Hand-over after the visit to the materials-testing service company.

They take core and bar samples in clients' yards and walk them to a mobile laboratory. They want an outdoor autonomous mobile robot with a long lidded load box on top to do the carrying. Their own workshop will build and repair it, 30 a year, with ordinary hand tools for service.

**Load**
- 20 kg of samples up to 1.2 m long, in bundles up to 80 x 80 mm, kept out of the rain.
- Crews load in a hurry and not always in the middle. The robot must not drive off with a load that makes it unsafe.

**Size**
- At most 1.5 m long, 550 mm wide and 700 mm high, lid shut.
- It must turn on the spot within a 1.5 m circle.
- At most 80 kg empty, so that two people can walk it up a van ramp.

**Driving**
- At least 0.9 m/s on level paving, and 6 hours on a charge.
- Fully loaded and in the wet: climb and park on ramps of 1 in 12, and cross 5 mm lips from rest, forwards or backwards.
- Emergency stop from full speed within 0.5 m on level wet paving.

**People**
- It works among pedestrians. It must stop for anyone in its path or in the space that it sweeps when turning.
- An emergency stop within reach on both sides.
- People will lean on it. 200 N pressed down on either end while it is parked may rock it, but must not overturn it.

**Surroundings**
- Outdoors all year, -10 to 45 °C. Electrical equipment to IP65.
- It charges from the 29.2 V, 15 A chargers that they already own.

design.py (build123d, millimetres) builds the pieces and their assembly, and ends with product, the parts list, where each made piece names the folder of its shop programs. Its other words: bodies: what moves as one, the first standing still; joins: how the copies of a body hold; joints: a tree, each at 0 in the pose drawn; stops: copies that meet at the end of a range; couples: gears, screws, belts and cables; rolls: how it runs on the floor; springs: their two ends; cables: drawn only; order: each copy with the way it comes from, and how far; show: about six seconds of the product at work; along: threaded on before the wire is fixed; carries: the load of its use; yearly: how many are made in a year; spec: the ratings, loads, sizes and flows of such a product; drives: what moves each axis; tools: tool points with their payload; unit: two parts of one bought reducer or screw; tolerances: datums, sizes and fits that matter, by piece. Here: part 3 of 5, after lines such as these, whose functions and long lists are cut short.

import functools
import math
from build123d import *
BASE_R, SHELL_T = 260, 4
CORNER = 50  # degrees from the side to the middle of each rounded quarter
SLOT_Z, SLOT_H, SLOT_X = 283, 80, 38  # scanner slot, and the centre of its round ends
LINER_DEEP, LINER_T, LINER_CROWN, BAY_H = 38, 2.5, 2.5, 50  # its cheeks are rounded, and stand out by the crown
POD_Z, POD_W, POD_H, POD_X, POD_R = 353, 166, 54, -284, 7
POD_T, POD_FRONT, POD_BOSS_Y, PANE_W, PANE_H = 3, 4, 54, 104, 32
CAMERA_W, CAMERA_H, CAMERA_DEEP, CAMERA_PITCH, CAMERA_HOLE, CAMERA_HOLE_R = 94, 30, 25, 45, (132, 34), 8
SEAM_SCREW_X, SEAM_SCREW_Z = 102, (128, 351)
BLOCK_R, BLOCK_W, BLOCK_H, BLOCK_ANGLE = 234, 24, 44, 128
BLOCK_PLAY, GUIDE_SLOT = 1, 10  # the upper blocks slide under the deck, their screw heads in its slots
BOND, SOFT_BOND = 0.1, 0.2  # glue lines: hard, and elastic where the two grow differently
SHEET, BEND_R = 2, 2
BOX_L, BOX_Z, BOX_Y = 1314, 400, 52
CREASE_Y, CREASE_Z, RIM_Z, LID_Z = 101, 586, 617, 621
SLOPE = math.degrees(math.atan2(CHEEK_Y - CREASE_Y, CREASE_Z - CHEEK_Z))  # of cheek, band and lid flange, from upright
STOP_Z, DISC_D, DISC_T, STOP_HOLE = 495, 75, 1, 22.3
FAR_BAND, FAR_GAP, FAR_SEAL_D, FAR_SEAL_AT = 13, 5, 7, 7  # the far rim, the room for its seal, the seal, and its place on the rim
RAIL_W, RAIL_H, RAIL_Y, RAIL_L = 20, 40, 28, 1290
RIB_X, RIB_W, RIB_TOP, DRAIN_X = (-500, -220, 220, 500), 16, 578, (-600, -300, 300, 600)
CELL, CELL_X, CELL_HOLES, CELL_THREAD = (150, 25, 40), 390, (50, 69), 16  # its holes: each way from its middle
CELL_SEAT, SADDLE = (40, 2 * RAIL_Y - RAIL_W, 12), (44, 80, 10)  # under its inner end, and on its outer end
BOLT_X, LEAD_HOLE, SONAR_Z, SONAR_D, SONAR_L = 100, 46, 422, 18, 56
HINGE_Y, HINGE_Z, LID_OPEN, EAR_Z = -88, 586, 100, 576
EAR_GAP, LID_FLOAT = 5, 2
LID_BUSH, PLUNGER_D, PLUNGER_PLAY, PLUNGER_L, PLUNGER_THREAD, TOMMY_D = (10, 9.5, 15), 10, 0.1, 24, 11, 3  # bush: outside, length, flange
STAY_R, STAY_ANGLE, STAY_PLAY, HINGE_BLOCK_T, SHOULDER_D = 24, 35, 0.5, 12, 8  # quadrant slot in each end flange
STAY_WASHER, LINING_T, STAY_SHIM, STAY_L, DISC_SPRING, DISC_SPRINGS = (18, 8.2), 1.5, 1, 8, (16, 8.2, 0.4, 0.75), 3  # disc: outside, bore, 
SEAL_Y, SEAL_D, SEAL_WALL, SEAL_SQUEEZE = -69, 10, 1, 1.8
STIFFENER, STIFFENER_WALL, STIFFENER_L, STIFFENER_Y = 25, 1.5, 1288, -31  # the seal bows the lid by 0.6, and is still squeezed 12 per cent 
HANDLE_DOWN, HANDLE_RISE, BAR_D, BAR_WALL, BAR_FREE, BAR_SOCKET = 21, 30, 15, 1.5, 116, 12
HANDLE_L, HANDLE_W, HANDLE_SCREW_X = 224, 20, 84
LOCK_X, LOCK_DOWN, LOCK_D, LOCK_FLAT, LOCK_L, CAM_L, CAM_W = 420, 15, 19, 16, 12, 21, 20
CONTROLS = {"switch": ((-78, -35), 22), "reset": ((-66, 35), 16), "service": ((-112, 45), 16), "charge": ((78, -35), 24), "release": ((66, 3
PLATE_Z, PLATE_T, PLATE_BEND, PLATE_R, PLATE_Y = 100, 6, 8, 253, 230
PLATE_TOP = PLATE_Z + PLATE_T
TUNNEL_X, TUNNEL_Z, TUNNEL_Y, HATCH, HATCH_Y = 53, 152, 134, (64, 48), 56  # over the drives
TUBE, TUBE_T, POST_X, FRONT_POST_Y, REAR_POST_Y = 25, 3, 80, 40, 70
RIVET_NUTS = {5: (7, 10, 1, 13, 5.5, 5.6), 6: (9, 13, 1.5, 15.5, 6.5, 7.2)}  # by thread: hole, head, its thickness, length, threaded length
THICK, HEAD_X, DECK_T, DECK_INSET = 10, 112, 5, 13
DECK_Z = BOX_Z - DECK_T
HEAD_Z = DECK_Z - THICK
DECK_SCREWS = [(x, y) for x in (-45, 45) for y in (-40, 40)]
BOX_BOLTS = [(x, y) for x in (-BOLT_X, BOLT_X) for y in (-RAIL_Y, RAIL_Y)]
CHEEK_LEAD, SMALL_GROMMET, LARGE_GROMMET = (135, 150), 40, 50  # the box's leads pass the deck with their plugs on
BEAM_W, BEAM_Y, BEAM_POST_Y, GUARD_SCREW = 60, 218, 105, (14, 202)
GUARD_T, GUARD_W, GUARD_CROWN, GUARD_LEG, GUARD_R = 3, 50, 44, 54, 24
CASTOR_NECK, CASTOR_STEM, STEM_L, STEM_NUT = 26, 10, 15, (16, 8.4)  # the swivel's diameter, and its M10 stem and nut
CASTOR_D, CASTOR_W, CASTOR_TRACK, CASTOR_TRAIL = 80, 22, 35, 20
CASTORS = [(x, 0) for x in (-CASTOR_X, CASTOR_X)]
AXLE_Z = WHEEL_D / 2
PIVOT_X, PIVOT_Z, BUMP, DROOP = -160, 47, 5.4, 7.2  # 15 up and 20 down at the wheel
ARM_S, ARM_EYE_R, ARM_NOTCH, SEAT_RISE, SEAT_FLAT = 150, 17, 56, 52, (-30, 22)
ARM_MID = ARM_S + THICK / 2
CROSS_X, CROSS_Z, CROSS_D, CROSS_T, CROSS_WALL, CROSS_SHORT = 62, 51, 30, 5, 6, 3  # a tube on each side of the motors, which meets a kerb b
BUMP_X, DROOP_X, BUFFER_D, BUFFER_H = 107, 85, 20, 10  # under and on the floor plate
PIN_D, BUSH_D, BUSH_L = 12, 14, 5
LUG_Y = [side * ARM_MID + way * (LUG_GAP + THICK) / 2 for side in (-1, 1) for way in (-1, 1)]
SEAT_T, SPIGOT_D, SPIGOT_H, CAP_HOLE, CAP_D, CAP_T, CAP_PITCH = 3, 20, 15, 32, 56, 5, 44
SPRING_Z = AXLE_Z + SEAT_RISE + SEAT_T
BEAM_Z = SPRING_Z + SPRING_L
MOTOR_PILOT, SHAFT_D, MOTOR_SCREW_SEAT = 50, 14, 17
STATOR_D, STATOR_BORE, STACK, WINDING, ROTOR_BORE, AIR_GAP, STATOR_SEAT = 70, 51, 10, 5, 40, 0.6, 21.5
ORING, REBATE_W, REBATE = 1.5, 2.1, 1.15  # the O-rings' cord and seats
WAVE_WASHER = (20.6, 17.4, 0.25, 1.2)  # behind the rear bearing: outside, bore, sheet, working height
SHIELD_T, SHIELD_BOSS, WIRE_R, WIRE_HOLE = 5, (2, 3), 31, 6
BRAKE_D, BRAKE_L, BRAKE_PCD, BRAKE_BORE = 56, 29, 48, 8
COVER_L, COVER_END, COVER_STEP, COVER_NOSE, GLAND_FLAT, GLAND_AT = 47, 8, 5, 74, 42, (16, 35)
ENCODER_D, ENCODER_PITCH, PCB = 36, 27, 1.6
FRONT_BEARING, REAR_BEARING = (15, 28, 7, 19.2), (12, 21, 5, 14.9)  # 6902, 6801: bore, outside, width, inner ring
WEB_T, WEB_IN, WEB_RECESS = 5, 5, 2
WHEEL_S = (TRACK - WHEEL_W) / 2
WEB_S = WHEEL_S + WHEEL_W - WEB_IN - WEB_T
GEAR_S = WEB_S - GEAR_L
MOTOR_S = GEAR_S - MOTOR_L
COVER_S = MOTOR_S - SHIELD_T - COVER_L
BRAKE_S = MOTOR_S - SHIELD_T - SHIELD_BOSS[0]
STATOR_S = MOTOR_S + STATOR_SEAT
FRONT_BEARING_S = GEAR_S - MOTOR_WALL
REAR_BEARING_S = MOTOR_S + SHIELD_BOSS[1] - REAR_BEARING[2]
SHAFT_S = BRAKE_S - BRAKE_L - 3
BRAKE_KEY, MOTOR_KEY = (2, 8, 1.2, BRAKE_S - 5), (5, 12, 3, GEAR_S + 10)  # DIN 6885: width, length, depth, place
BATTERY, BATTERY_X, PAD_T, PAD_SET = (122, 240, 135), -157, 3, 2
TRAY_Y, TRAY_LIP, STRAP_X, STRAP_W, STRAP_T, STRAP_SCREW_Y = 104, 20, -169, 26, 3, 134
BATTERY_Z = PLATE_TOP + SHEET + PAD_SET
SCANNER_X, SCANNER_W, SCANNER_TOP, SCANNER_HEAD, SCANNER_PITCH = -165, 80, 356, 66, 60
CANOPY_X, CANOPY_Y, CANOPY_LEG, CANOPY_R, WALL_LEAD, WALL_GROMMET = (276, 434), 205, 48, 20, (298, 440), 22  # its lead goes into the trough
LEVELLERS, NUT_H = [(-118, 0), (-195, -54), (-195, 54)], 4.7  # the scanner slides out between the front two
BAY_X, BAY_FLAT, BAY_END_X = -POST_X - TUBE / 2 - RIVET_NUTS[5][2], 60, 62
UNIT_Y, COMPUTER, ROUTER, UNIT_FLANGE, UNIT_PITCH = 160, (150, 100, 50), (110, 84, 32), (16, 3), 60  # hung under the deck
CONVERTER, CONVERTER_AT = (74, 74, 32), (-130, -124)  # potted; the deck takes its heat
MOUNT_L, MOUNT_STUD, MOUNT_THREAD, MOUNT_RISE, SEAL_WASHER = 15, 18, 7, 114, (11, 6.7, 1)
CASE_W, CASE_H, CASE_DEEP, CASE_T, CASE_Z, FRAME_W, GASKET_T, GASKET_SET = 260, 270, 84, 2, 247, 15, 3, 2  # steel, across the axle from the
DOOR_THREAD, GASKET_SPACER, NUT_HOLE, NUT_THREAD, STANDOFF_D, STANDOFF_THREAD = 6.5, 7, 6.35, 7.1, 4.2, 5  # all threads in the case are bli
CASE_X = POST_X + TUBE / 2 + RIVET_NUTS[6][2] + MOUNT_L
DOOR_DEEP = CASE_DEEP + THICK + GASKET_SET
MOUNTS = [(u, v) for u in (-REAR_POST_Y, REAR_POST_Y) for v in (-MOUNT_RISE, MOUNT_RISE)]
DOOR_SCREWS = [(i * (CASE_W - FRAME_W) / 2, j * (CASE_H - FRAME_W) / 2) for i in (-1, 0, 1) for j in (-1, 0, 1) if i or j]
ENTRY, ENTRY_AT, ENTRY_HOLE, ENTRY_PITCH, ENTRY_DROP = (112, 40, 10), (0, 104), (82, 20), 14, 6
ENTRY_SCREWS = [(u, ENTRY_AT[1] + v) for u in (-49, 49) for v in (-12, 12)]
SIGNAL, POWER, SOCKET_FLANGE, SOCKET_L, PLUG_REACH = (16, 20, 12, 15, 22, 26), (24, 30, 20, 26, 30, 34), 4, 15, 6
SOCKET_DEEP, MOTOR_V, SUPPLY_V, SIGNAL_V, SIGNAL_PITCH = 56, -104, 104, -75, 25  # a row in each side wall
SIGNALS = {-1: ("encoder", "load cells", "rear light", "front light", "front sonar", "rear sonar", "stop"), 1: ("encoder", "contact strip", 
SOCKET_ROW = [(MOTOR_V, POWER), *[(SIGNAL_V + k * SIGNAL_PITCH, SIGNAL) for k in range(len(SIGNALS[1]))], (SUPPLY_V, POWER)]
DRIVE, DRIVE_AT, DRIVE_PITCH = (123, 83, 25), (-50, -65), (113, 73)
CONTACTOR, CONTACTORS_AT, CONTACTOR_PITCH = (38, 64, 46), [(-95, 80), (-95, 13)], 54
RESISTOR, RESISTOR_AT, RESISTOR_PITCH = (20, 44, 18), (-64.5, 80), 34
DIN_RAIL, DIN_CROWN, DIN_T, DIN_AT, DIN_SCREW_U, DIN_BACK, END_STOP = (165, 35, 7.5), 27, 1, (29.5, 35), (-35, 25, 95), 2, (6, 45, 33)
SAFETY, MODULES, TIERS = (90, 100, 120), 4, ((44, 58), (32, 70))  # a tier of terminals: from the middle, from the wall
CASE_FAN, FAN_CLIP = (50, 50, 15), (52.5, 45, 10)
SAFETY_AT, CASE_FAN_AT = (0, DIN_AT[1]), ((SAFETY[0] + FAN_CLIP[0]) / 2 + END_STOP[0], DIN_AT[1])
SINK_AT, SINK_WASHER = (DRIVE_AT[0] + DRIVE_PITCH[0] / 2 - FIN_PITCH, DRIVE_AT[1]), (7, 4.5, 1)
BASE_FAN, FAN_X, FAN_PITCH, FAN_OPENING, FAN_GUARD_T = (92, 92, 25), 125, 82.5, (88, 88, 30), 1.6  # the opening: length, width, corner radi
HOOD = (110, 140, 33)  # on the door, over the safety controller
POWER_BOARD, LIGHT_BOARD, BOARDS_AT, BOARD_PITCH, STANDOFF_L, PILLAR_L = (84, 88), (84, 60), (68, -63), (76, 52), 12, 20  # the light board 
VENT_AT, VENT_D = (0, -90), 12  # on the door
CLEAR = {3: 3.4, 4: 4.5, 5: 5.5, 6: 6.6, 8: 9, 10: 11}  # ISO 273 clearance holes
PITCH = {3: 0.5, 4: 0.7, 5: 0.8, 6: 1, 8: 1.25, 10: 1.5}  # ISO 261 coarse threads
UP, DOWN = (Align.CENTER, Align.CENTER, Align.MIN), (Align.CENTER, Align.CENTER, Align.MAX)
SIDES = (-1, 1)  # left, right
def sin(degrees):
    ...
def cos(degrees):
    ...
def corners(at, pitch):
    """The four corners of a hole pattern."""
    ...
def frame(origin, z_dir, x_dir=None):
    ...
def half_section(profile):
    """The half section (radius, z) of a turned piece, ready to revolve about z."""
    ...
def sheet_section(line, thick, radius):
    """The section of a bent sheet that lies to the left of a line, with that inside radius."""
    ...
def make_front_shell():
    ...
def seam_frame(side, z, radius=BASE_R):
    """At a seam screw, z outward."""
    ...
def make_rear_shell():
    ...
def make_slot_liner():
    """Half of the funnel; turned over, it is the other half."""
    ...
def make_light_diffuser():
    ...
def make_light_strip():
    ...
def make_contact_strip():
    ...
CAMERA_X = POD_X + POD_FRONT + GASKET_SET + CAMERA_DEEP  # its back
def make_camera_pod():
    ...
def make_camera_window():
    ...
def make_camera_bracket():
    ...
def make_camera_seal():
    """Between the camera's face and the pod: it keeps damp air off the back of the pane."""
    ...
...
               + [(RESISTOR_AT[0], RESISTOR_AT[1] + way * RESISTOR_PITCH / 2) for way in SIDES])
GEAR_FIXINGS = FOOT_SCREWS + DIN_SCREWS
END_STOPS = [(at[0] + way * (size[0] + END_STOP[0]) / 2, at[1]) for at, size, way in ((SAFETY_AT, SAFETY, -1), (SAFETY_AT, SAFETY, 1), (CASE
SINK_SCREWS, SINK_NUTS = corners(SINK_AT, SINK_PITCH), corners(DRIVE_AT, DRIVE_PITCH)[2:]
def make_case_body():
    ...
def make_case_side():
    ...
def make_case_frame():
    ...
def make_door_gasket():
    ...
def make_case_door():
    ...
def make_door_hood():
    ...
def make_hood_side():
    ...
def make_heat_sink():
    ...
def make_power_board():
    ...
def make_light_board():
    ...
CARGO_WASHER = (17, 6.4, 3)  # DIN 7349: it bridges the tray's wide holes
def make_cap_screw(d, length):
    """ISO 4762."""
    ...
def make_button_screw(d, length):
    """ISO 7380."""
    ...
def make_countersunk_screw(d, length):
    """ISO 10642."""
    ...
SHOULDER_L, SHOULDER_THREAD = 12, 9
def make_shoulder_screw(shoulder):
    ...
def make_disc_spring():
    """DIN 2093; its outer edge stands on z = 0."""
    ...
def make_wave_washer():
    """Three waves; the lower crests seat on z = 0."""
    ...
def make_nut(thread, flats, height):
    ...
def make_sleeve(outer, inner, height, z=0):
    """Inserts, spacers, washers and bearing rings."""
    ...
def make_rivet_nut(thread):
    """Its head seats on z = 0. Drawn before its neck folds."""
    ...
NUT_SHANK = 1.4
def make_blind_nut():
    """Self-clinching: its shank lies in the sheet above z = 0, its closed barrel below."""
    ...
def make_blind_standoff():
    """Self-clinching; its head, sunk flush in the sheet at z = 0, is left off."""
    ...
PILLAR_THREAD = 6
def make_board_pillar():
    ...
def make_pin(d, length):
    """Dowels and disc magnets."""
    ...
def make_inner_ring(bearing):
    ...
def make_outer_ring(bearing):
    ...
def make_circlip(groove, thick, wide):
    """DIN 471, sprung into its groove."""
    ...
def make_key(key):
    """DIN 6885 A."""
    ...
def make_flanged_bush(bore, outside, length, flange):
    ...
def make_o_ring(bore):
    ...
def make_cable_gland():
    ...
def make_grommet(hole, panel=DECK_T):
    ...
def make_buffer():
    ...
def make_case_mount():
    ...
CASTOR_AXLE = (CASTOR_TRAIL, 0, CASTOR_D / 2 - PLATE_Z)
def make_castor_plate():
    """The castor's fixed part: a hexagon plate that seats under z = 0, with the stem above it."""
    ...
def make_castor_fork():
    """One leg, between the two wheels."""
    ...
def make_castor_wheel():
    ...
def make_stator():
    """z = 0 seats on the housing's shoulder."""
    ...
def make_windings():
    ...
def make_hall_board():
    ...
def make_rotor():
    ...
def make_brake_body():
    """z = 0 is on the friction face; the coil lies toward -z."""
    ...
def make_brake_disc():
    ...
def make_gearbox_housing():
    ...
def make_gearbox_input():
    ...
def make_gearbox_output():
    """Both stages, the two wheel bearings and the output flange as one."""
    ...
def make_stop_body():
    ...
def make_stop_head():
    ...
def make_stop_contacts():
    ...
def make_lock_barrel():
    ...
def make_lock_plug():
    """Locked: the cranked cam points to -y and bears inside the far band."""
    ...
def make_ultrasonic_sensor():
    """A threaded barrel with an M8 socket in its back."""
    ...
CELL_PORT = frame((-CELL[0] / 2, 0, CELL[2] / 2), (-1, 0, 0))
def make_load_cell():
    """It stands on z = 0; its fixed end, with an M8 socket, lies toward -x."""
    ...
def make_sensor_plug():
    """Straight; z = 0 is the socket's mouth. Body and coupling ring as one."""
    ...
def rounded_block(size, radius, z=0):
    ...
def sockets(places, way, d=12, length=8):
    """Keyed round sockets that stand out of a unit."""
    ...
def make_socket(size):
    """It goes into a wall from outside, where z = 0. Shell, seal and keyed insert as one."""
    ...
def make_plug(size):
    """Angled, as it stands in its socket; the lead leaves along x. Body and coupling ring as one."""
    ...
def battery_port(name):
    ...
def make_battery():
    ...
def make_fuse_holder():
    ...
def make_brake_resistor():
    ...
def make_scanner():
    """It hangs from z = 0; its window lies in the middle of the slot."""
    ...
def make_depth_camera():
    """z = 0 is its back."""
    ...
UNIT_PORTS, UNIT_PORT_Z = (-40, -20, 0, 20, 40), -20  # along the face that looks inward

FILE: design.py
def hung_unit(size, ports, fins):
    """A sealed box that hangs from z = 0 by two flanges, with its sockets toward -y."""
    with BuildPart() as unit:
        add(rounded_block(size, 6, -size[2]))
        if fins:
            with Locations((0, 0, -size[2])):
                with GridLocations(8, 0, fins, 1):
                    Box(5, size[1], 12, align=UP, mode=Mode.SUBTRACT)
        add(rounded_block((size[0] + 2 * UNIT_FLANGE[0], size[1], UNIT_FLANGE[1]), 6, -UNIT_FLANGE[1]))
        with Locations(*unit_holes(size)):
            Cylinder(CLEAR[4] / 2, UNIT_FLANGE[1], align=DOWN, mode=Mode.SUBTRACT)
        add(sockets([(x, -size[1] / 2, UNIT_PORT_Z) for x in ports], (0, -1, 0)))
    return unit.part


def make_computer():
    return hung_unit(COMPUTER, UNIT_PORTS, 17)


def make_router():
    with BuildPart() as router:
        add(hung_unit(ROUTER, UNIT_PORTS[1:4], 0))
        add(sockets([(side * 40, 20, -ROUTER[2]) for side in SIDES], (0, 0, -1), 10, 44))  # stub aerials
    return router.part


def make_converter():
    return hung_unit(CONVERTER, UNIT_PORTS[1::2], 0)


FOOT_T = 5  # of the units in the case


def footed_unit(size, body, holes, ports):
    """A housing on a mounting foot, with plug-in terminal blocks (x, y, width, length) on its face."""
    with BuildPart() as unit:
        add(rounded_block((size[0], size[1], FOOT_T), 3))
        add(rounded_block((*body, size[2] - 8), 3))
        for x, y, wide, long in ports:
            with Locations((x, y, size[2])):
                Box(wide, long, 8, align=DOWN)
        with Locations(*holes):
            Cylinder(CLEAR[4] / 2, FOOT_T, align=UP, mode=Mode.SUBTRACT)
    return unit.part


def make_motor_drive():
    return footed_unit(DRIVE, (DRIVE[0] - 22, DRIVE[1]), corners((0, 0), DRIVE_PITCH), [(-38, 0, 16, 64), *[(10, y, 64, 14) for y in (-24, 0, 24)]])


def make_contactor():
    return footed_unit(CONTACTOR, (CONTACTOR[0], CONTACTOR[1] - 22), [(0, way * CONTACTOR_PITCH / 2) for way in SIDES], [(0, 13, 14, 12), (0, -13, 14, 12), (0, 0, 20, 6)])


def make_precharge_resistor():
    return footed_unit(RESISTOR, (RESISTOR[0], RESISTOR[1] - 20), [(0, way * RESISTOR_PITCH / 2) for way in SIDES], [(0, way * 8, 6, 4) for way in SIDES])


def make_din_rail():
    """Its fixing slots are drawn only where they take a screw."""
    half = [(DIN_CROWN / 2, 0), (DIN_CROWN / 2, DIN_RAIL[2] - DIN_T), (DIN_RAIL[1] / 2, DIN_RAIL[2] - DIN_T)]
    with BuildPart() as rail:
        extrude(Plane.YZ * sheet_section([(-y, z) for y, z in half[::-1]] + half, DIN_T, 0.8), DIN_RAIL[0] / 2, both=True)
        with Locations(*[(u - DIN_AT[0], 0) for u in DIN_SCREW_U]):
            Hole(CLEAR[4] / 2)
    return rail.part


def rail_unit(size, tiers=(), modules=1):
    """A housing whose foot clips round the rail's lips, stepped down to a plug-in terminal block on each tier of each module."""
    lip, pitch = DIN_RAIL[2] - DIN_T, size[0] / modules
    with BuildPart() as unit:
        with Locations((0, 0, DIN_BACK)):
            Box(*size, align=UP)
        Box(size[0], DIN_RAIL[1] - 1.2, lip, align=UP, mode=Mode.SUBTRACT)
        with Locations((0, 0, lip)):
            Box(size[0], DIN_RAIL[1], DIN_T, align=UP, mode=Mode.SUBTRACT)
        for y, z in tiers:
            with Locations(*[(0, side * y, z - 8) for side in SIDES]):
                Box(size[0], 12, size[2], align=UP, mode=Mode.SUBTRACT)
                with GridLocations(pitch, 0, modules, 1):
                    Box(pitch - 2, 10, 8, align=UP)
    return unit.part


def make_safety_controller():
    return rail_unit(SAFETY, TIERS, MODULES)  # sixteen blocks of four ways


def axial_fan(size):
    """It stands on z = 0 and blows toward +z. Frame, motor and impeller as one, with flat blades."""
    throat, hub, high = size[0] / 2 - 2, size[0] / 5, size[2]
    with BuildPart(mode=Mode.PRIVATE) as fan:
        add(rounded_block(size, 4))
        Hole(throat)
        with Locations((0, 0, high)):
            Cylinder(hub, high - 2, align=DOWN)
            with PolarLocations(throat / 2, 4):
                Box(throat + 1, 4, 2, align=DOWN)  # struts
        with Locations((0, 0, high / 2)):
            with PolarLocations((hub + throat) / 2 - 2, 5):
                Box(throat - hub, 0.7 * high, 1.2, rotation=(45, 0, 0))
    return fan.part


def make_base_fan():
    with BuildPart() as fan:
        add(axial_fan(BASE_FAN))
        with GridLocations(FAN_PITCH, FAN_PITCH, 2, 2):
            Hole(CLEAR[4] / 2)
    return fan.part


def make_fan_guard():
    """Its round wires are drawn square."""
    wire, reach = FAN_GUARD_T, FAN_PITCH / cos(45)
    with BuildPart() as guard:
        with BuildSketch():
            for r in range(BASE_FAN[0] // 2 - 2, 0, -7):
                Circle(r + wire / 2)
                Circle(r - wire / 2, mode=Mode.SUBTRACT)
            for way in SIDES:
                Rectangle(reach, wire, rotation=way * 45)
            with GridLocations(FAN_PITCH, FAN_PITCH, 2, 2):
                Circle(CLEAR[4] / 2 + wire)
                Circle(CLEAR[4] / 2, mode=Mode.SUBTRACT)
        extrude(amount=wire)
    return guard.part


def make_case_fan():
    """It stands on edge on its rail clip, and blows up the case. Its guards are left off."""
    with BuildPart() as fan:
        add(rail_unit(FAN_CLIP))
        with Locations(frame((0, -CASE_FAN[2] / 2, DIN_BACK + FAN_CLIP[2] + CASE_FAN[0] / 2), (0, 1, 0))):
            add(axial_fan(CASE_FAN))
    return fan.part


def make_end_stop():
    return rail_unit(END_STOP)


# The leads that are fast to the case, in two staggered rows from the left, each with its diameter; their plugs are at the far ends.
ENTRY_ROWS = ({"router supply": 4, "brake resistor": 5, "scanner": 5, "battery bus": 4.5, "computer bus": 4.5, "computer supply": 5},
              {"converter supply": 3.5, "base fan": 3, "rear scanner": 5, "converter output": 3.5})
ENTRIES = {name: (ENTRY_AT[0] + (k + (row + 1 - len(ENTRY_ROWS[0])) / 2) * ENTRY_PITCH, ENTRY_AT[1] - row * ENTRY_DROP, d) for row, leads in enumerate(ENTRY_ROWS) for k, (name, d) in enumerate(leads.items())}


def make_entry_plate():
    with BuildPart() as plate:
        with Locations(ENTRY_AT):
            add(rounded_block(ENTRY, 6, -ENTRY[2]))
        for u, v, d in [*ENTRIES.values(), *[(*p, CLEAR[4] - 0.3) for p in ENTRY_SCREWS]]:
            with Locations((u, v)):
                Hole(d / 2 + 0.15)
    return plate.part


def make_panel_unit(thread, head, height, deep, mouth):
    """A unit that goes into a round hole from the front; z = 0 is the panel's face."""
    with BuildPart() as unit:
        revolve(half_section([(0, -deep), *steps((thread - 2, -deep, -10), (thread, -10, 0), (head, 0, height), (mouth, height, height - 4)), (0, height - 4)]), Axis.Z)
    return unit.part


SWITCH_BODY = (46, 46, 30)
PANEL_UNITS = {"reset": (18, 5, 24, 13), "release": (20, 8, 30, 8), "charge": (30, 14, 24, 21), "service": (19, 12, 18, 12), "sounder": (34, 8, 20, 14)}  # head, its height, depth, mouth


def make_control(name):
    return make_panel_unit(CONTROLS[name][1], *PANEL_UNITS[name])


def make_main_switch():
    with BuildPart() as body:
        add(rounded_block(SWITCH_BODY, 8, -SHEET - SWITCH_BODY[2]))
        Cylinder(11, 16)
        revolve(half_section([(0, -9.1), *steps((16.2, -9.1, -3.9), (8.2, -3.9, 10)), (0, 10)]), Axis.Z, mode=Mode.SUBTRACT)
    return body.part


def make_main_switch_spindle():
    with BuildPart() as spindle:
        revolve(half_section([(0, -9), *steps((16, -9, -4), (8, -4, 13)), (0, 13)]), Axis.Z)
    return spindle.part


def make_main_switch_knob():
    with BuildPart() as knob:
        revolve(half_section([(0, 13), *steps((7.95, 13, 8.2), (40, 8.2, 15)), (0, 15)]), Axis.Z)
        add(rounded_block((10, 40, 13), 4, 15))
    return knob.part


# ================================================================ where the copies stand
FLIP, TURN = Rot(180, 0, 0), Rot(0, 0, 180)
DRIVES = [frame((0, 0, AXLE_Z), (0, side, 0), (-side, 0, 0)) for side in SIDES]
PIVOTS = [frame((PIVOT_X, side * ARM_MID, PIVOT_Z), (0, side, 0), (-side, 0, 0)) for side in SIDES]
FORKS = [Pos(x, y, PLATE_Z) * (TURN if x > 0 else Location()) for x, y in CASTORS]
CASTOR_WHEELS = [fork * frame(CASTOR_AXLE, (0, 1, 0)) * Pos(0, 0, side * CASTOR_TRACK / 2) for fork in FORKS for side in SIDES]
SPRINGS = [(0, side * ARM_MID) for side in SIDES]
CASE = frame((CASE_X, 0, CASE_Z), (1, 0, 0), (0, 1, 0))
DOOR_FACE = DOOR_DEEP + CASE_T
CAMERA = frame((CAMERA_X, 0, POD_Z), (1, 0, 0), (0, 1, 0))
QUARTERS = [(end, side) for end in SIDES for side in SIDES]
LIGHTS = [Rot(0, 0, side * (90 - end * CORNER)) for end, side in QUARTERS]
BLOCKS = [Rot(0, 0, a) * Pos(BLOCK_R, 0, PLATE_TOP) for a in BLOCKS_LOW] + [Rot(0, 0, a) * Pos(BLOCK_R, 0, DECK_Z - BLOCK_PLAY) * FLIP for a in BLOCKS_HIGH]
SEAMS = [(side, z) for side in SIDES for z in SEAM_SCREW_Z]
HANDLE_ENDS = [on_flange(-HANDLE_SCREW_X, HANDLE_DOWN) * TURN, on_flange(HANDLE_SCREW_X, HANDLE_DOWN)]
LOCKS = [on_flange(end * LOCK_X, LOCK_DOWN) * TURN for end in SIDES]
STOPS = [on_cheek(side) for side in SIDES]
PAD_PITCH, SUPPLY_RISE = 84, 60  # the main switch's plug points up at the deck
PLUNGER_X, STAY_STACK = LID_X - SHEET - LINING_T, LID_X + LINING_T + STAY_SHIM  # the plunger's face, and where the disc springs begin
CELLS = [turn * Pos(CELL_X, 0, CELL_Z) for turn in (TURN, Location())]
SONAR_PORTS = [frame((end * (BOX_L / 2 - SONAR_L), 0, SONAR_Z), (-end, 0, 0)) for end in SIDES]
CELL_PORTS = [cell * CELL_PORT * Pos(0, 0, PLUG_REACH + 1) for cell in CELLS]
HOOD_TOP = CASE * Pos(*SAFETY_AT, DOOR_FACE + HOOD[2]) * FLIP


def level(z, points=((0, 0),), turn=Location()):
    """Places at one height."""
    return [Pos(x, y, z) * turn for x, y in points]


def within(frames, places):
    return [outer * inner for outer in frames for inner in places]


def on_drives(s, points=((0, 0),), turn=Location()):
    """Places on the left drive and then on the right, so far out from the middle plane."""
    return within(DRIVES, level(s, points, turn))


def in_case(deep, points=((0, 0),), turn=Location()):
    return within([CASE], level(deep, points, turn))


def across(x):
    """For flat pieces that are drawn in (y, z)."""
    return Plane.YZ.offset(x).location


def on_box_ends(x, points, way=1):
    """Places on both ends of the box, with z outward."""
    return [frame((end * x, y, z), (way * end, 0, 0)) for end in SIDES for y, z in points]


def on_panel(name, out=0):
    """At one of the controls on the far cheek, z outward."""
    return on_cheek(1, out) * Pos(*CONTROLS[name][0])


def case_socket(side, name, out=0):
    """On a side wall of the case: z outward, x the way that the plug's lead leaves."""
    v, rise = SOCKET_ROW[("motor", *SIGNALS[side], "supply").index(name)][0], SUPPLY_RISE * ((side, name) == (1, "supply"))
    return frame((CASE_X + SOCKET_DEEP, side * (CASE_W / 2 + out), CASE_Z + v), (0, side, 0), (-cos(rise), 0, sin(rise)))


def case_sockets(kind, out=0):
    """Those of one kind, motor, signal or supply: on the left wall and then on the right."""
    return [case_socket(side, name, out) for side in SIDES for name in (SIGNALS[side] if kind == "signal" else [kind])]


def on_battery(name):
    return Pos(BATTERY_X, 0, BATTERY_Z) * battery_port(name)


def spread(piece, places):
    return [place * piece for place in places]


if __name__ == "__main__":
    assembly = Compound(children=[
        # chassis
        Location() * make_floor_plate(),  # Floor plate-1
        *spread(make_front_post(), level(PLATE_TOP, [(-POST_X, side * FRONT_POST_Y) for side in SIDES], TURN)),  # Front post
        *spread(make_rear_post(), level(PLATE_TOP, [(POST_X, side * REAR_POST_Y) for side in SIDES])),  # Rear post
        *spread(make_beam_post(), level(TUNNEL_Z + PLATE_T, [(0, side * BEAM_POST_Y) for side in SIDES])),  # Beam post
        Pos(0, 0, BEAM_Z) * make_spring_beam(),  # Spring beam-1
        Pos(0, 0, HEAD_Z) * make_head_plate(),  # Head plate-1
        *spread(make_pivot_lug(), [frame((PIVOT_X, y + THICK / 2, PIVOT_Z), (0, -1, 0), (1, 0, 0)) for y in LUG_Y]),  # Pivot lug
        *spread(make_rivet_nut(5), [frame((-POST_X - TUBE / 2, side * FRONT_POST_Y, z), (-1, 0, 0)) for side in SIDES for z in BAY_SCREW_Z]),  # Bay rivet nut
        *spread(make_rivet_nut(6), in_case(POST_X + TUBE / 2 - CASE_X, MOUNTS)),  # Case rivet nut
        *spread(make_pin(6, 20), level(HEAD_Z, [(end * BOLT_X, 0) for end in SIDES])),  # Dowel
        *spread(make_buffer(), level(PLATE_TOP, [(DROOP_X, side * ARM_MID) for side in SIDES]) + level(PLATE_Z, [(BUMP_X, side * ARM_MID) for side in SIDES], FLIP)),  # Buffer
        *spread(make_castor_plate(), level(PLATE_Z, CASTORS)),  # Castor plate
        *spread(make_castor_fork(), FORKS),  # Castor fork
        *spread(make_castor_wheel(), CASTOR_WHEELS),  # Castor wheel
        *spread(make_nut(CASTOR_STEM, *STEM_NUT), level(PLATE_TOP, CASTORS)),  # Castor nut, thread lock
        *spread(make_splash_guard(), level(BEAM_Z, [(0, side * GUARD_SCREW[1]) for side in SIDES])),  # Splash guard
        *spread(make_button_screw(5, 12), level(BEAM_Z - GUARD_T, [(end * GUARD_SCREW[0], side * GUARD_SCREW[1]) for side in SIDES for end in SIDES], FLIP)),  # Guard screw
        Pos(FAN_X, 0, PLATE_Z - BASE_FAN[2]) * make_base_fan(),  # Base fan-1
        Pos(FAN_X, 0, PLATE_Z - BASE_FAN[2]) * FLIP * make_fan_guard(),  # Fan guard-1
        *spread(make_button_screw(4, 35), level(PLATE_Z - BASE_FAN[2] - FAN_GUARD_T, FAN_SCREWS, FLIP)),  # Fan screw
        # suspension
        on_drives(ARM_S)[0] * make_left_swing_arm(),  # Left swing arm-1
        on_drives(ARM_S)[1] * make_right_swing_arm(),  # Right swing arm-1
        *spread(make_cross_bar(), [frame((end * CROSS_X, 0, CROSS_Z), (0, 1, 0)) for end in SIDES]),  # Cross bar
        *spread(make_flanged_bush(PIN_D, BUSH_D, BUSH_L, 20), within(PIVOTS, [Pos(0, 0, THICK / 2), FLIP * Pos(0, 0, THICK / 2)])),  # Pivot bush
        *spread(make_pivot_pin(), PIVOTS),  # Pivot pin
        *spread(make_circlip(PIN_GROOVE[0], 1, 1.7), within(PIVOTS, [Pos(0, 0, PIN_GROOVE[2]), FLIP * Pos(0, 0, PIN_GROOVE[2])])),  # Pin circlip
        *spread(make_spring_seat(), level(SPRING_Z - SEAT_T, SPRINGS)),  # Spring seat
        *spread(make_cap_screw(5, 14), level(SPRING_Z + SPIGOT_H - SEAT_SINK[1], SPRINGS)),  # Seat screw
        *spread(make_suspension_spring(), level(SPRING_Z, SPRINGS)),  # Suspension spring
        *spread(make_spring_cap(), level(BEAM_Z + THICK, SPRINGS, FLIP)),  # Spring cap
        *spread(make_cap_screw(5, 14), level(BEAM_Z + THICK + CAP_T, [(end * CAP_PITCH / 2, y) for _, y in SPRINGS for end in SIDES])),  # Spring cap screw
        # motors
        *spread(make_motor_housing(), on_drives(MOTOR_S)),  # Motor housing
        *spread(make_stator(), on_drives(STATOR_S)),  # Motor stator
        *spread(make_windings(), on_drives(STATOR_S)),  # Motor windings
        *spread(make_hall_board(), on_drives(STATOR_S)),  # Hall sensors
        *spread(make_rotor(), on_drives(STATOR_S)),  # Motor rotor
        *spread(make_rotor_shaft(), on_drives(SHAFT_S)),  # Rotor shaft
        *spread(make_inner_ring(FRONT_BEARING), on_drives(FRONT_BEARING_S)),  # Front bearing inner ring
        *spread(make_outer_ring(FRONT_BEARING), on_drives(FRONT_BEARING_S)),  # Front bearing outer ring
        *spread(make_inner_ring(REAR_BEARING), on_drives(REAR_BEARING_S)),  # Rear bearing inner ring
        *spread(make_outer_ring(REAR_BEARING), on_drives(REAR_BEARING_S)),  # Rear bearing outer ring
        *spread(make_key(MOTOR_KEY), within(DRIVES, [keyway(MOTOR_KEY, SHAFT_D, 0)])),  # Motor key
        *spread(make_key(BRAKE_KEY), within(DRIVES, [keyway(BRAKE_KEY, BRAKE_BORE, 0)])),  # Brake key
        *spread(make_pin(*MAGNET[:2]), on_drives(SHAFT_S + MAGNET[2] - MAGNET[1])),  # Encoder magnet
        *spread(make_wave_washer(), on_drives(REAR_BEARING_S - WAVE_WASHER[3])),  # Wave washer
        *spread(make_o_ring(STATOR_D), within(DRIVES, [Pos(0, 0, MOTOR_S + REBATE / 2), Pos(0, 0, MOTOR_S - SHIELD_T - REBATE / 2)])),  # Motor O-ring
        *spread(make_end_shield(), on_drives(BRAKE_S)),  # End shield
        *spread(make_brake_body(), on_drives(BRAKE_S)),  # Brake body
        *spread(make_brake_disc(), on_drives(BRAKE_S)),  # Brake disc
        *spread(make_cap_screw(3, 35), on_drives(BRAKE_S - BRAKE_L, BRAKE_SCREWS, FLIP)),  # Brake screw
        *spread(make_motor_cover(), on_drives(COVER_S)),  # Motor cover
        *spread(make_encoder_board(), on_drives(COVER_S + COVER_END)),  # Encoder board
        *spread(make_button_screw(3, 6), on_drives(COVER_S + COVER_END + PCB, ENCODER_SCREWS)),  # Encoder screw
        *spread(make_cable_gland(), within(DRIVES, [frame((0, GLAND_FLAT, COVER_S + s), (0, 1, 0), (1, 0, 0)) for s in GLAND_AT])),  # Cable gland
        *spread(make_cap_screw(4, 55), on_drives(COVER_S + COVER_STEP, TIE_SCREWS, FLIP)),  # Tie screw
        # gearboxes and wheels
        *spread(make_o_ring(MOTOR_PILOT), on_drives(GEAR_S + REBATE / 2)),  # Gearbox O-ring
        *spread(make_gearbox_housing(), on_drives(GEAR_S)),  # Gearbox housing
        *spread(make_gearbox_input(), on_drives(GEAR_S)),  # Gearbox input
        *spread(make_gearbox_output(), on_drives(GEAR_S)),  # Gearbox output
        *spread(make_cap_screw(4, 25), on_drives(GEAR_S + MOTOR_SCREW_SEAT, TIE_SCREWS)),  # Motor screw
        *spread(make_cap_screw(5, 20), on_drives(ARM_S + THICK, GEAR_SCREWS)),  # Gearbox screw
        *spread(make_wheel_rim(), on_drives(WHEEL_S)),  # Wheel rim
        *spread(make_tyre(), on_drives(WHEEL_S)),  # Tyre
        *spread(make_cap_screw(5, 14), on_drives(WEB_S + WEB_T, WHEEL_SCREWS)),  # Wheel screw, thread lock
        # battery
        Pos(BATTERY_X, 0, PLATE_TOP) * make_battery_tray(),  # Battery tray-1
        *spread(make_battery_pad(), level(PLATE_TOP + SHEET, [(BATTERY_X + end * PAD_PITCH / 2, 0) for end in SIDES]) + [Pos(STRAP_X, 0, BATTERY_Z + BATTERY[2] + PAD_SET - PAD_T)]),  # Battery pad
        Pos(BATTERY_X, 0, BATTERY_Z) * make_battery(),  # Battery-1
        Pos(STRAP_X, 0, PLATE_TOP + SHEET) * make_battery_strap(),  # Battery strap-1
        *spread(make_button_screw(6, 12), level(PLATE_TOP + SHEET + STRAP_T, STRAP_THREADS)),  # Strap screw, thread lock
        Pos(0, 0, TUNNEL_Z + PLATE_T) * make_fuse_holder(),  # Main fuse-1
        *spread(make_button_screw(4, 12), level(TUNNEL_Z + PLATE_T + FOOT_T, FUSE_SCREWS)),  # Fuse screw
        Pos(0, 0, BEAM_Z + THICK) * make_brake_resistor(),  # Brake resistor-1
        *spread(make_button_screw(4, 10), level(BEAM_Z + THICK + SHEET, DUMP_SCREWS)),  # Resistor screw
        # electronics case
        *spread(make_case_mount(), in_case(-MOUNT_L, MOUNTS)),  # Case mount
        CASE * make_case_body(),  # Case body-1
        *spread(make_case_side(), within([CASE], [across(-CASE_W / 2), across(CASE_W / 2 - CASE_T)])),  # Case side
        in_case(CASE_DEEP)[0] * make_case_frame(),  # Case frame-1

        *spread(make_blind_nut(), in_case(0, GEAR_FIXINGS) + in_case(CASE_T, ENTRY_SCREWS, FLIP)),  # Blind nut
        *spread(make_sleeve(*SEAL_WASHER), in_case(CASE_T, MOUNTS)),  # Bonded seal
        *spread(make_button_screw(6, 8), in_case(CASE_T + SEAL_WASHER[2], MOUNTS)),  # Case screw, thread lock
        CASE * make_heat_sink(),  # Heat sink-1
        *spread(make_sleeve(*SINK_WASHER), in_case(CASE_T, SINK_SCREWS)),  # Sink bonded seal
        *spread(make_button_screw(4, 10), in_case(CASE_T + SINK_WASHER[2], SINK_SCREWS)),  # Sink screw
        CASE * make_entry_plate(),  # Cable entry plate-1
        *spread(make_button_screw(4, 16), in_case(-ENTRY[2], ENTRY_SCREWS, FLIP)),  # Entry screw
        in_case(CASE_T, [DRIVE_AT])[0] * make_motor_drive(),  # Motor drive-1
        *spread(make_contactor(), in_case(CASE_T, CONTACTORS_AT)),  # Contactor
        in_case(CASE_T, [RESISTOR_AT])[0] * make_precharge_resistor(),  # Precharge resistor-1
        *spread(make_button_screw(4, 12), in_case(CASE_T + FOOT_T, FOOT_SCREWS)),  # Foot screw
        in_case(CASE_T, [DIN_AT])[0] * make_din_rail(),  # DIN rail-1
        *spread(make_button_screw(4, 8), in_case(CASE_T + DIN_T, DIN_SCREWS)),  # Rail screw
        in_case(CASE_T, [SAFETY_AT])[0] * make_safety_controller(),  # Safety controller-1
        in_case(CASE_T, [CASE_FAN_AT])[0] * make_case_fan(),  # Case fan-1
        *spread(make_end_stop(), in_case(CASE_T, END_STOPS)),  # Rail end clip
        *spread(make_blind_standoff(), in_case(0, STANDOFFS)),  # Standoff
        in_case(STANDOFF_L, [BOARDS_AT])[0] * make_power_board(),  # Power board-1
        *spread(make_board_pillar(), in_case(STANDOFF_L + PCB, STANDOFFS)),  # Board pillar
        in_case(STANDOFF_L + PCB + PILLAR_L, [BOARDS_AT])[0] * make_light_board(),  # Light board-1
        *spread(make_button_screw(3, 6), in_case(STANDOFF_L + 2 * PCB + PILLAR_L, STANDOFFS)),  # Board screw
        in_case(CASE_DEEP + THICK)[0] * make_door_gasket(),  # Door gasket-1
        *spread(make_sleeve(GASKET_SPACER, 4.3, GASKET_SET), in_case(CASE_DEEP + THICK, DOOR_SCREWS)),  # Gasket spacer
        in_case(DOOR_DEEP)[0] * make_case_door(),  # Case door-1
        HOOD_TOP * make_door_hood(),  # Door hood-1
        *spread(make_hood_side(), within([HOOD_TOP], [across(-HOOD[0] / 2), across(HOOD[0] / 2 - CASE_T)])),  # Hood side
        *spread(make_button_screw(4, 8), in_case(DOOR_FACE, DOOR_SCREWS)),  # Door screw
        in_case(DOOR_FACE, [VENT_AT])[0] * make_panel_unit(VENT_D, 17, 6, 11, 6),  # Membrane vent-1
        in_case(DOOR_DEEP - 3, [VENT_AT])[0] * make_nut(VENT_D, 15, 3),  # Vent nut-1
        *spread(make_socket(SIGNAL), case_sockets("signal")),  # Signal socket
        *spread(make_nut(SIGNAL[0], 19, 3), case_sockets("signal", -CASE_T - 3)),  # Signal socket nut
        *spread(make_plug(SIGNAL), case_sockets("signal") + [on_battery("bus")]),  # Signal plug
        *spread(make_socket(POWER), case_sockets("motor")),  # Motor socket
        *spread(make_nut(POWER[0], 29, 4), case_sockets("motor", -CASE_T - 4)),  # Motor socket nut
        *spread(make_plug(POWER), case_sockets("motor")),  # Motor plug
        *spread(make_socket(POWER), case_sockets("supply")),  # Supply socket
        *spread(make_nut(POWER[0], 29, 4), case_sockets("supply", -CASE_T - 4)),  # Supply socket nut
        *spread(make_plug(POWER), case_sockets("supply") + [on_battery("supply")]),  # Supply plug
        on_battery("charge") * make_plug(SIGNAL),  # Charge plug-1
        # scanner bay and deck
        Pos(0, 0, SLOT_Z - BAY_H / 2 - SHEET) * make_bay_floor(),  # Bay floor-1
        Pos(0, 0, SLOT_Z) * make_bay_wall(),  # Bay wall-1
        Pos(0, 0, SLOT_Z + BAY_H / 2) * make_bay_roof(),  # Bay roof-1
        *spread(make_button_screw(5, 16), [frame((BAY_X - SHEET, side * FRONT_POST_Y, z), (-1, 0, 0)) for side in SIDES for z in BAY_SCREW_Z]),  # Bay screw, thread lock
        Pos(0, 0, DECK_Z) * make_deck(),  # Deck-1
        *spread(make_countersunk_screw(5, 12), level(BOX_Z, DECK_SCREWS)),  # Deck screw
        Pos(0, 0, DECK_Z) * make_grommet(SMALL_GROMMET),  # Grommet-1
        *spread(make_grommet(LARGE_GROMMET), level(DECK_Z, CHEEK_LEADS)),  # Cheek grommet
        *spread(make_countersunk_screw(5, 50), level(BOX_Z, LEVELLERS)),  # Levelling screw
        *spread(make_nut(5, 8, NUT_H), [Pos(x, y, z) for z in (DECK_Z - NUT_H, SCANNER_TOP + DECK_T, SCANNER_TOP - NUT_H) for x, y in LEVELLERS]),  # Levelling nut
        Pos(SCANNER_X, 0, SCANNER_TOP) * make_levelling_plate(),  # Levelling plate-1
        *spread(make_scanner(), SCANNERS),  # Safety laser scanner
        *spread(make_button_screw(4, 12), level(SCANNER_TOP + DECK_T, corners((SCANNER_X, 0), (SCANNER_PITCH, SCANNER_PITCH)))),  # Scanner screw
        Pos(0, UNIT_Y, DECK_Z) * make_computer(),  # Computer-1
        Pos(0, -UNIT_Y, DECK_Z) * TURN * make_router(),  # Radio router-1
        Pos(*CONVERTER_AT, DECK_Z) * TURN * make_converter(),  # DC converter-1
        *spread(make_button_screw(4, 8), level(DECK_Z - UNIT_FLANGE[1], UNIT_SCREWS, FLIP)),  # Unit screw, thread lock
        # shells
        Location() * make_front_shell(),  # Front shell-1
        Location() * make_rear_shell(),  # Rear shell-1
        *spread(make_slot_liner(), [Location(), Pos(0, 0, 2 * SLOT_Z) * FLIP]),  # Slot liner
        *spread(make_light_diffuser(), LIGHTS),  # Light diffuser
        *spread(make_light_strip(), LIGHTS),  # Light strip
        Location() * make_contact_strip(),  # Contact strip-1
        Pos(0, 0, POD_Z) * make_camera_pod(),  # Camera pod-1
        frame((POD_X, 0, POD_Z), (1, 0, 0), (0, 1, 0)) * make_camera_window(),  # Camera window-1
        frame((POD_X + POD_FRONT, 0, POD_Z), (1, 0, 0), (0, 1, 0)) * make_camera_seal(),  # Camera seal-1
        CAMERA * FLIP * make_depth_camera(),  # Depth camera-1
        CAMERA * make_camera_bracket(),  # Camera bracket-1
        *spread(make_sleeve(4, 3, 5, -5), within([CAMERA], level(0, [(side * POD_BOSS_Y, 0) for side in SIDES]))),  # Pod insert
        *spread(make_button_screw(3, 6), within([CAMERA], level(SHEET, [(side * y, 0) for y in (CAMERA_PITCH / 2, POD_BOSS_Y) for side in SIDES]))),  # Camera screw
        *spread(make_shell_block(), BLOCKS),  # Shell block
        *spread(make_sleeve(6, 5, 8, -8), within(BLOCKS, [FLIP])),  # Block insert
        *spread(make_button_screw(5, 12), level(PLATE_Z, block_screws(BLOCKS_LOW), FLIP)),  # Block screw
        *spread(make_cap_screw(5, 8), level(DECK_Z - BLOCK_PLAY, block_screws(BLOCKS_HIGH))),  # Guide screw, thread lock
        *spread(make_seam_tab(), [Pos(0, 0, z) * (FLIP if side > 0 else Location()) for side, z in SEAMS]),  # Seam tab
        *spread(make_sleeve(5, 4, 6, -6), [seam_frame(side, z, BASE_R - SHELL_T - 2 * BOND) for side, z in SEAMS]),  # Tab insert
        *spread(make_button_screw(4, 12), [seam_frame(side, z) for side, z in SEAMS]),  # Seam screw
        # top box
        Location() * make_trough(),  # Trough-1
        Location() * make_far_side(),  # Far side-1
        *spread(make_box_rail(), level(BOX_Z + SHEET + RAIL_H / 2, [(0, side * RAIL_Y) for side in SIDES])),  # Box rail
        *spread(make_cell_seat(), within(CELLS, [Pos(-CELL_PAD, 0, -CELL_SEAT[2])])),  # Cell seat
        *spread(make_box_rib(), [across(x - SHEET / 2) for x in RIB_X]),  # Box rib
        *spread(make_box_end(), [across(-BOX_L / 2), across(BOX_END)]),  # Box end
        *spread(make_hinge_block(), [across(-BOX_END), across(BOX_END - HINGE_BLOCK_T)]),  # Hinge block
        Location() * make_cheek(),  # Cheek-1
        TURN * make_control_cheek(),  # Control cheek-1
        Location() * make_scanner_canopy(),  # Scanner canopy-1
        *spread(make_button_screw(4, 10), within(SCANNERS[1:], level(SHEET, SCANNER_SCREWS))),  # Canopy screw, thread lock
        on_far_side(*WALL_LEAD) * FLIP * make_grommet(WALL_GROMMET, SHEET),  # Wall grommet-1
        *spread(make_cap_screw(8, 20), level(BOX_Z + 2 * SHEET, BOX_BOLTS)),  # Box bolt
        *spread(make_load_cell(), CELLS),  # Load cell
        *spread(make_cap_screw(6, 50), level(CELL_Z + CELL[2], CELL_SCREWS)),  # Cell screw
        Location() * make_cargo_floor(),  # Cargo floor-1
        *spread(make_cargo_saddle(), within(CELLS, [Pos(CELL_PAD, 0, CELL[2])])),  # Cargo saddle
        *spread(make_sleeve(*CARGO_WASHER), level(CARGO_Z + SHEET, CARGO_SCREWS)),  # Cargo washer
        *spread(make_button_screw(6, 30), level(CARGO_Z + SHEET + CARGO_WASHER[2], CARGO_SCREWS)),  # Cargo screw
        Location() * make_seal_ledge(),  # Seal ledge-1
        Pos(0, SEAL_Y, LEDGE_Z) * make_near_seal(),  # Near seal-1
        frame((0, *on_band(FAR_SEAL_AT, 0, 1)), (0, cos(SLOPE), sin(SLOPE)), (1, 0, 0)) * make_far_seal(),  # Far seal-1
        *spread(make_sleeve(DISC_D, STOP_HOLE, DISC_T), STOPS),  # Stop legend disc
        *spread(make_stop_body(), within(STOPS, level(DISC_T))),  # Stop button body
        *spread(make_stop_head(), within(STOPS, level(DISC_T))),  # Stop button head
        *spread(make_sleeve(29, 22, 6), within(STOPS, level(-SHEET - 6))),  # Stop button nut
        *spread(make_stop_contacts(), within(STOPS, level(DISC_T))),  # Stop button contacts
        *spread(make_ultrasonic_sensor(), on_box_ends(BOX_L / 2, [(0, SONAR_Z)])),  # Ultrasonic sensor
        *spread(make_nut(SONAR_D, 24, 4), on_box_ends(BOX_END, [(0, SONAR_Z)], -1)),  # Ultrasonic sensor nut
        *spread(make_sensor_plug(), SONAR_PORTS + CELL_PORTS),  # Sensor plug
        on_panel("switch") * make_main_switch(),  # Main switch-1
        on_panel("switch") * make_main_switch_spindle(),  # Main switch spindle-1
        on_panel("switch") * make_main_switch_knob(),  # Main switch knob-1
        on_panel("switch") * make_nut(22, 27, 4),  # Main switch nut-1
        on_panel("reset") * make_control("reset"),  # Reset button-1
        on_panel("reset", -SHEET - 3) * make_nut(16, 19, 3),  # Reset button nut-1
        on_panel("release") * make_control("release"),  # Brake release switch-1
        on_panel("release", -SHEET - 3) * make_nut(16, 19, 3),  # Brake release nut-1
        on_panel("charge") * make_control("charge"),  # Charge socket-1
        on_panel("charge", -SHEET - 4) * make_nut(24, 29, 4),  # Charge socket nut-1
        on_panel("service") * make_control("service"),  # Service socket-1
        on_panel("service", -SHEET - 3) * make_nut(16, 19, 3),  # Service socket nut-1
        on_panel("sounder") * make_control("sounder"),  # Sounder-1
        on_panel("sounder", -SHEET - 4) * make_nut(28, 33, 4),  # Sounder nut-1
        # lid
        Location() * make_lid(),  # Lid-1
        Pos(0, STIFFENER_Y, LID_Z - SHEET - STIFFENER / 2) * make_lid_stiffener(),  # Lid stiffener-1
        *spread(make_flanged_bush(SHOULDER_D, *LID_BUSH), on_box_ends(LID_X + LID_FLOAT, [(HINGE_Y, HINGE_Z)])),  # Lid bush
        *spread(make_shoulder_screw(SHOULDER_L), on_box_ends(BOX_END, [(HINGE_Y, HINGE_Z)])),  # Shoulder screw
        *spread(make_stay_plunger(), on_box_ends(PLUNGER_X, [STAY_AT])),  # Stay plunger
        *spread(make_sleeve(*STAY_WASHER, LINING_T), on_box_ends(PLUNGER_X, [STAY_AT]) + on_box_ends(LID_X, [STAY_AT])),  # Friction washer
        *spread(make_sleeve(*STAY_WASHER, STAY_SHIM), on_box_ends(STAY_STACK - STAY_SHIM, [STAY_AT])),  # Stay washer
        *spread(make_disc_spring(), [place for k in range(DISC_SPRINGS) for place in on_box_ends(STAY_STACK + (k + k % 2) * DISC_SPRING[3], [STAY_AT], (-1) ** k)]),  # Disc spring
        *spread(make_shoulder_screw(STAY_L), on_box_ends(PLUNGER_X, [STAY_AT])),  # Stay screw, thread lock
        *spread(make_handle_end(), HANDLE_ENDS),  # Handle end
        on_flange(0, HANDLE_DOWN, HANDLE_RISE) * Rot(0, 90, 0) * make_handle_bar(),  # Handle bar-1
        *spread(make_sleeve(6, 5, 8, -8), within(HANDLE_ENDS, [FLIP])),  # Handle insert
        *spread(make_button_screw(5, 12), within(HANDLE_ENDS, level(-SHEET, turn=FLIP))),  # Handle screw
        *spread(make_lock_barrel(), LOCKS),  # Lock barrel
        *spread(make_lock_plug(), LOCKS),  # Lock plug
        *spread(make_nut(LOCK_D, 22, 2.5), within(LOCKS, level(-SHEET - 2.5))),  # Lock nut
    ])


# ================================================================ the product
STEEL, SHEET_ALLOY, BAR_ALLOY, STAINLESS = "mild steel S235", "aluminium 5052-H32", "aluminium 6061-T6", "stainless steel 303"
CHASSIS_GREY, WHITE, NAVY = "dark grey paint", "#f4f6f8 paint", "#070b30 paint"
MADE = {  # material, finish
    "Floor plate": (STEEL, CHASSIS_GREY), "Front post": (STEEL, CHASSIS_GREY), "Rear post": (STEEL, CHASSIS_GREY), "Beam post": (STEEL, CHASSIS_GREY),
    "Spring beam": (STEEL, CHASSIS_GREY), "Head plate": (STEEL, CHASSIS_GREY), "Splash guard": ("PP", "black plastic"),
    "Left swing arm": (STEEL, "zinc steel"), "Right swing arm": (STEEL, "zinc steel"), "Cross bar": (STEEL, "zinc steel"), "Pivot lug": (STEEL, CHASSIS_GREY),
    "Pivot pin": (STAINLESS, "stainless steel"), "Spring seat": ("acetal (POM)", "black plastic"), "Suspension spring": ("spring steel", "zinc steel"), "Spring cap": (BAR_ALLOY, "aluminium"),
    "Motor housing": (BAR_ALLOY, "aluminium"), "Rotor shaft": (STAINLESS, "stainless steel"), "End shield": ("stainless steel 420", "stainless steel"), "Motor cover": (BAR_ALLOY, "aluminium"),
    "Wheel rim": (BAR_ALLOY, "aluminium"),
    "Tyre": ("rubber", "#0d4a30 rubber"),
    "Battery tray": (STEEL, CHASSIS_GREY), "Battery strap": (STEEL, CHASSIS_GREY), "Battery pad": ("foam", "black"),
    "Case body": (STEEL, "light grey paint"), "Case side": (STEEL, "light grey paint"), "Case frame": (STEEL, "light grey paint"), "Case door": (STEEL, "light grey paint"),
    "Door gasket": ("foam", "black"), "Encoder board": ("FR4", "green"), "Power board": ("FR4", "green"), "Light board": ("FR4", "green"),
    "Bay floor": (SHEET_ALLOY, NAVY), "Bay wall": (SHEET_ALLOY, NAVY), "Bay roof": (SHEET_ALLOY, NAVY), "Deck": (SHEET_ALLOY, "aluminium"), "Levelling plate": (SHEET_ALLOY, "aluminium"),
    "Front shell": ("ASA", "#f6f4ee plastic"), "Rear shell": ("ASA", "#f6f4ee plastic"), "Slot liner": ("PA12", "#1428a0 paint"), "Light diffuser": ("resin", "#3cf08c plastic"),
    "Camera pod": ("PA12", "#f6f4ee paint"), "Camera window": ("acrylic", "clear"), "Camera bracket": (SHEET_ALLOY, "aluminium"), "Camera seal": ("foam", "black"),
    "Shell block": ("PA12", "grey plastic"), "Seam tab": ("PA12", "grey plastic"),
    "Trough": (SHEET_ALLOY, WHITE), "Far side": (SHEET_ALLOY, WHITE), "Box rail": ("aluminium 6063-T6", WHITE), "Cargo floor": (SHEET_ALLOY, WHITE), "Box rib": (SHEET_ALLOY, WHITE),
    "Box end": (SHEET_ALLOY, WHITE), "Hinge block": (BAR_ALLOY, WHITE), "Cheek": (SHEET_ALLOY, WHITE), "Lid": (SHEET_ALLOY, WHITE), "Lid stiffener": ("aluminium 6063-T6", "aluminium"),
    "Handle end": ("PA12", "black plastic"), "Handle bar": ("aluminium 6063-T6", "aluminium"), "Control cheek": (SHEET_ALLOY, WHITE),
    "Cell seat": (BAR_ALLOY, WHITE), "Cargo saddle": (BAR_ALLOY, WHITE), "Seal ledge": (SHEET_ALLOY, WHITE), "Stay plunger": (STAINLESS, "stainless steel"),
    "Door hood": (STEEL, "light grey paint"), "Hood side": (STEEL, "light grey paint"), "Scanner canopy": (SHEET_ALLOY, WHITE), "Heat sink": ("aluminium 6063-T6", "black anodised aluminium"),
}
STANDARD = {  # every screw in metal is set with thread lock; only the short and the hard-shaken ones say so
    "ISO7380 M3x6": ["Board screw", "Encoder screw", "Camera screw"], "ISO4762 M3x35": ["Brake screw"], "ISO4762 M4x25": ["Motor screw"], "ISO4762 M4x55": ["Tie screw"],
    "ISO7380 M4x8": ["Unit screw, thread lock", "Door screw", "Rail screw"], "ISO7380 M4x10": ["Resistor screw", "Canopy screw, thread lock", "Sink screw"],
    "ISO7380 M4x12": ["Fuse screw", "Foot screw", "Scanner screw"], "ISO7380 M4x16": ["Entry screw"], "ISO7380 M4x35": ["Fan screw"],
    "ISO4762 M5x8": ["Guide screw, thread lock"], "ISO7380 M5x16": ["Bay screw, thread lock"], "ISO4762 M5x20": ["Gearbox screw"],
    "ISO7380 M5x12": ["Guard screw", "Block screw", "Handle screw"], "ISO4762 M5x14": ["Seat screw", "Spring cap screw", "Wheel screw, thread lock"],
    "ISO10642 M5x12": ["Deck screw"], "ISO10642 M5x50": ["Levelling screw"], "ISO4032 M5": ["Levelling nut"], "ISO4032 M10": ["Castor nut, thread lock"],
    "ISO7380 M6x8": ["Case screw, thread lock"], "ISO7380 M6x12": ["Strap screw, thread lock"],
    "ISO7380 M6x30": ["Cargo screw"], "ISO4762 M6x50": ["Cell screw"], "ISO4762 M8x20": ["Box bolt"], "ISO2338 6x20": ["Dowel"],
    "INSERT M3x5": ["Pod insert"], "INSERT M4x6": ["Tab insert"], "INSERT M5x8": ["Block insert", "Handle insert"],
    # All ball bearings are sealed on both sides, with C3 clearance.
    "BEARING 6902": ["Front bearing inner ring", "Front bearing outer ring"], "BEARING 6801": ["Rear bearing inner ring", "Rear bearing outer ring"],
    "ORING 70x1.5": ["Motor O-ring"], "ORING 50x1.5": ["Gearbox O-ring"], "GLAND M12": ["Cable gland"],
}


def thread(male, d, top, bottom, points=((0, 0),), pitch=None):
    return [{"male": male, "d": d, "pitch": pitch or PITCH[d], "from": [x, y, top], "to": [x, y, bottom]} for x, y in points]


def unit(bought, material, finish, grams, threads=(), **more):
    return {"bought": bought, "material": material, "finish": finish, "grams": grams, **({"threads": threads} if threads else {}), **more}


def panel_unit(name, nut, bought, finish, grams, d, height):
    """A unit in a panel, and the nut that comes with it. Its own sealing ring, cap or moving button is part of the one piece."""
    return {name: unit(bought, "PA6", finish, grams, thread(True, d, 0, -10, pitch=1)), nut: unit(bought, "PA6", "black plastic", round(d * height / 45, 1), thread(False, d, 0, height, pitch=1))}


def coupling(place, d, mouth=SOCKET_FLANGE):
    """The inner thread of a socket that stands at that place."""
    return [{"male": False, "d": d, "pitch": 1, **{end: list((place * Pos(0, 0, z)).position) for end, z in (("from", mouth), ("to", mouth - PLUG_REACH - 1))}}]


def plug_unit(kind, size, grams):
    return unit(f"angled cable plug {kind}", "PA6", "black plastic", grams, thread(True, size[2], SOCKET_FLANGE, SOCKET_FLANGE - PLUG_REACH, pitch=1))


def connector(name, kind, size, grams, nut):
    """A panel socket with its nut, and the plug that fits it."""
    socket = f"circular panel connector {kind}"
    return {f"{name} socket": unit(socket, "brass, nickel plated", "nickel", grams, thread(True, size[0], 0, -SOCKET_L, pitch=1.5) + coupling(Location(), size[2])),
            f"{name} socket nut": unit(socket, "brass, nickel plated", "nickel", round(size[0] * nut / 17, 1), thread(False, size[0], 0, nut, pitch=1.5)), f"{name} plug": plug_unit(kind, size, grams)}


CASTOR = "twin-wheel swivel castor, threaded stem M10 x 15, two wheels 80 x 22 polyurethane, trail 20, 150 kg"
MOTOR = "frameless torque motor 70 x 10, bore 40, 0.75 N m, 2.1 N m peak, 24 V 200 W, with Hall sensors"
BRAKE = "spring-applied motor brake 0.25 N m, 24 V 9 W, with varistor, keyed bore 8"  # 76 N at each tyre: the wheels neither skid on wet paving nor pitch the robot
GEARBOX = "planetary wheel gearbox 64 frame, two stages, 25:1, 40 N m, 84 long, flange output on its own bearings, wheel load 2500 N, sealed IP65"
SONAR = "safety ultrasonic sensor M18, range 2.5 m, two tested outputs, 24 V 1 W, IP67, with M8 socket"
STOP = "emergency stop button for a 22.3 hole, head 40, twist release, 2 NC 24 V 3 A, IP65"
LOCK = "cam lock 19 x 12, cam 21, offset 3, keyed alike"
SWITCH = "battery main switch 48 V 50 A, IP65, 90 degrees with detents"
UNITS = {
    "Seam screw": {"bought": "ISO7380 M4x12", "finish": "black zinc flake"},
    **{name: unit(f"blind rivet nut M{d}, flat head, sheet 0.5-3, steel", "zinc steel", "zinc steel", grams, thread(False, d, thick - length + threaded, thick - length))
       for name, d, grams in (("Bay rivet nut", 5, 2), ("Case rivet nut", 6, 4.3)) for _, _, thick, length, threaded, _ in [RIVET_NUTS[d]]},
    "Blind nut": unit("self-clinching blind nut M4, stainless", "stainless steel 304", "stainless steel", 1.8, thread(False, 4, NUT_SHANK, NUT_SHANK - NUT_THREAD)),
    "Standoff": unit("closed-end clinch standoff M3, 12 long", "zinc steel", "zinc steel", 0.9, thread(False, 3, STANDOFF_L, STANDOFF_L - STANDOFF_THREAD)),
    "Board pillar": unit("brass hexagon pillar M3, 20 long, stud 6, tapped 6 deep", "brass", "brass", 4.4, thread(True, 3, 0, -PILLAR_THREAD) + thread(False, 3, PILLAR_L, PILLAR_L - PILLAR_THREAD)),
    "Bonded seal": unit("bonded seal M6, 6.7 x 11 x 1, nitrile", "zinc steel", "zinc steel", 0.4),  # steel ring and rubber lip as one
    "Sink bonded seal": unit("bonded seal M4, 4.5 x 7 x 1, nitrile", "zinc steel", "zinc steel", 0.2),
    "Gasket spacer": unit("spacer ring 4.3 x 7 x 2, stainless", "stainless steel 304", "stainless steel", 0.4),
    "Buffer": unit("rubber buffer stop 20 x 10, stud M6 x 6", "rubber CR", "black rubber", 9, thread(True, 6, 0, -6)),

    "Castor plate": unit(CASTOR, "zinc steel", "zinc steel", 36, thread(True, CASTOR_STEM, 0, STEM_L)),
    "Castor fork": unit(CASTOR, "zinc steel", "zinc steel", 192), "Castor wheel": unit(CASTOR, "polyurethane", "grey", 100),
    "Pivot bush": unit("flanged plain bush 12 x 14 x 5, flange 20, plastic", "filled pa6 with solid lubricant", "dark grey plastic", 0.5),
    "Lid bush": unit("flanged plain bush 8 x 10 x 9.5, flange 15, plastic", "filled pa6 with solid lubricant", "dark grey plastic", 0.5),
    "Pin circlip": unit("shaft circlip DIN 471 12 x 1, groove 11.5 x 1.1", "stainless spring steel 301", "stainless steel", 0.5, flexible=True),
    "Wave washer": unit("wave spring washer for bearing 6801, 20.6 x 17.4 x 0.25, 30 N", "spring steel", "bright steel", 0.2, flexible=True),
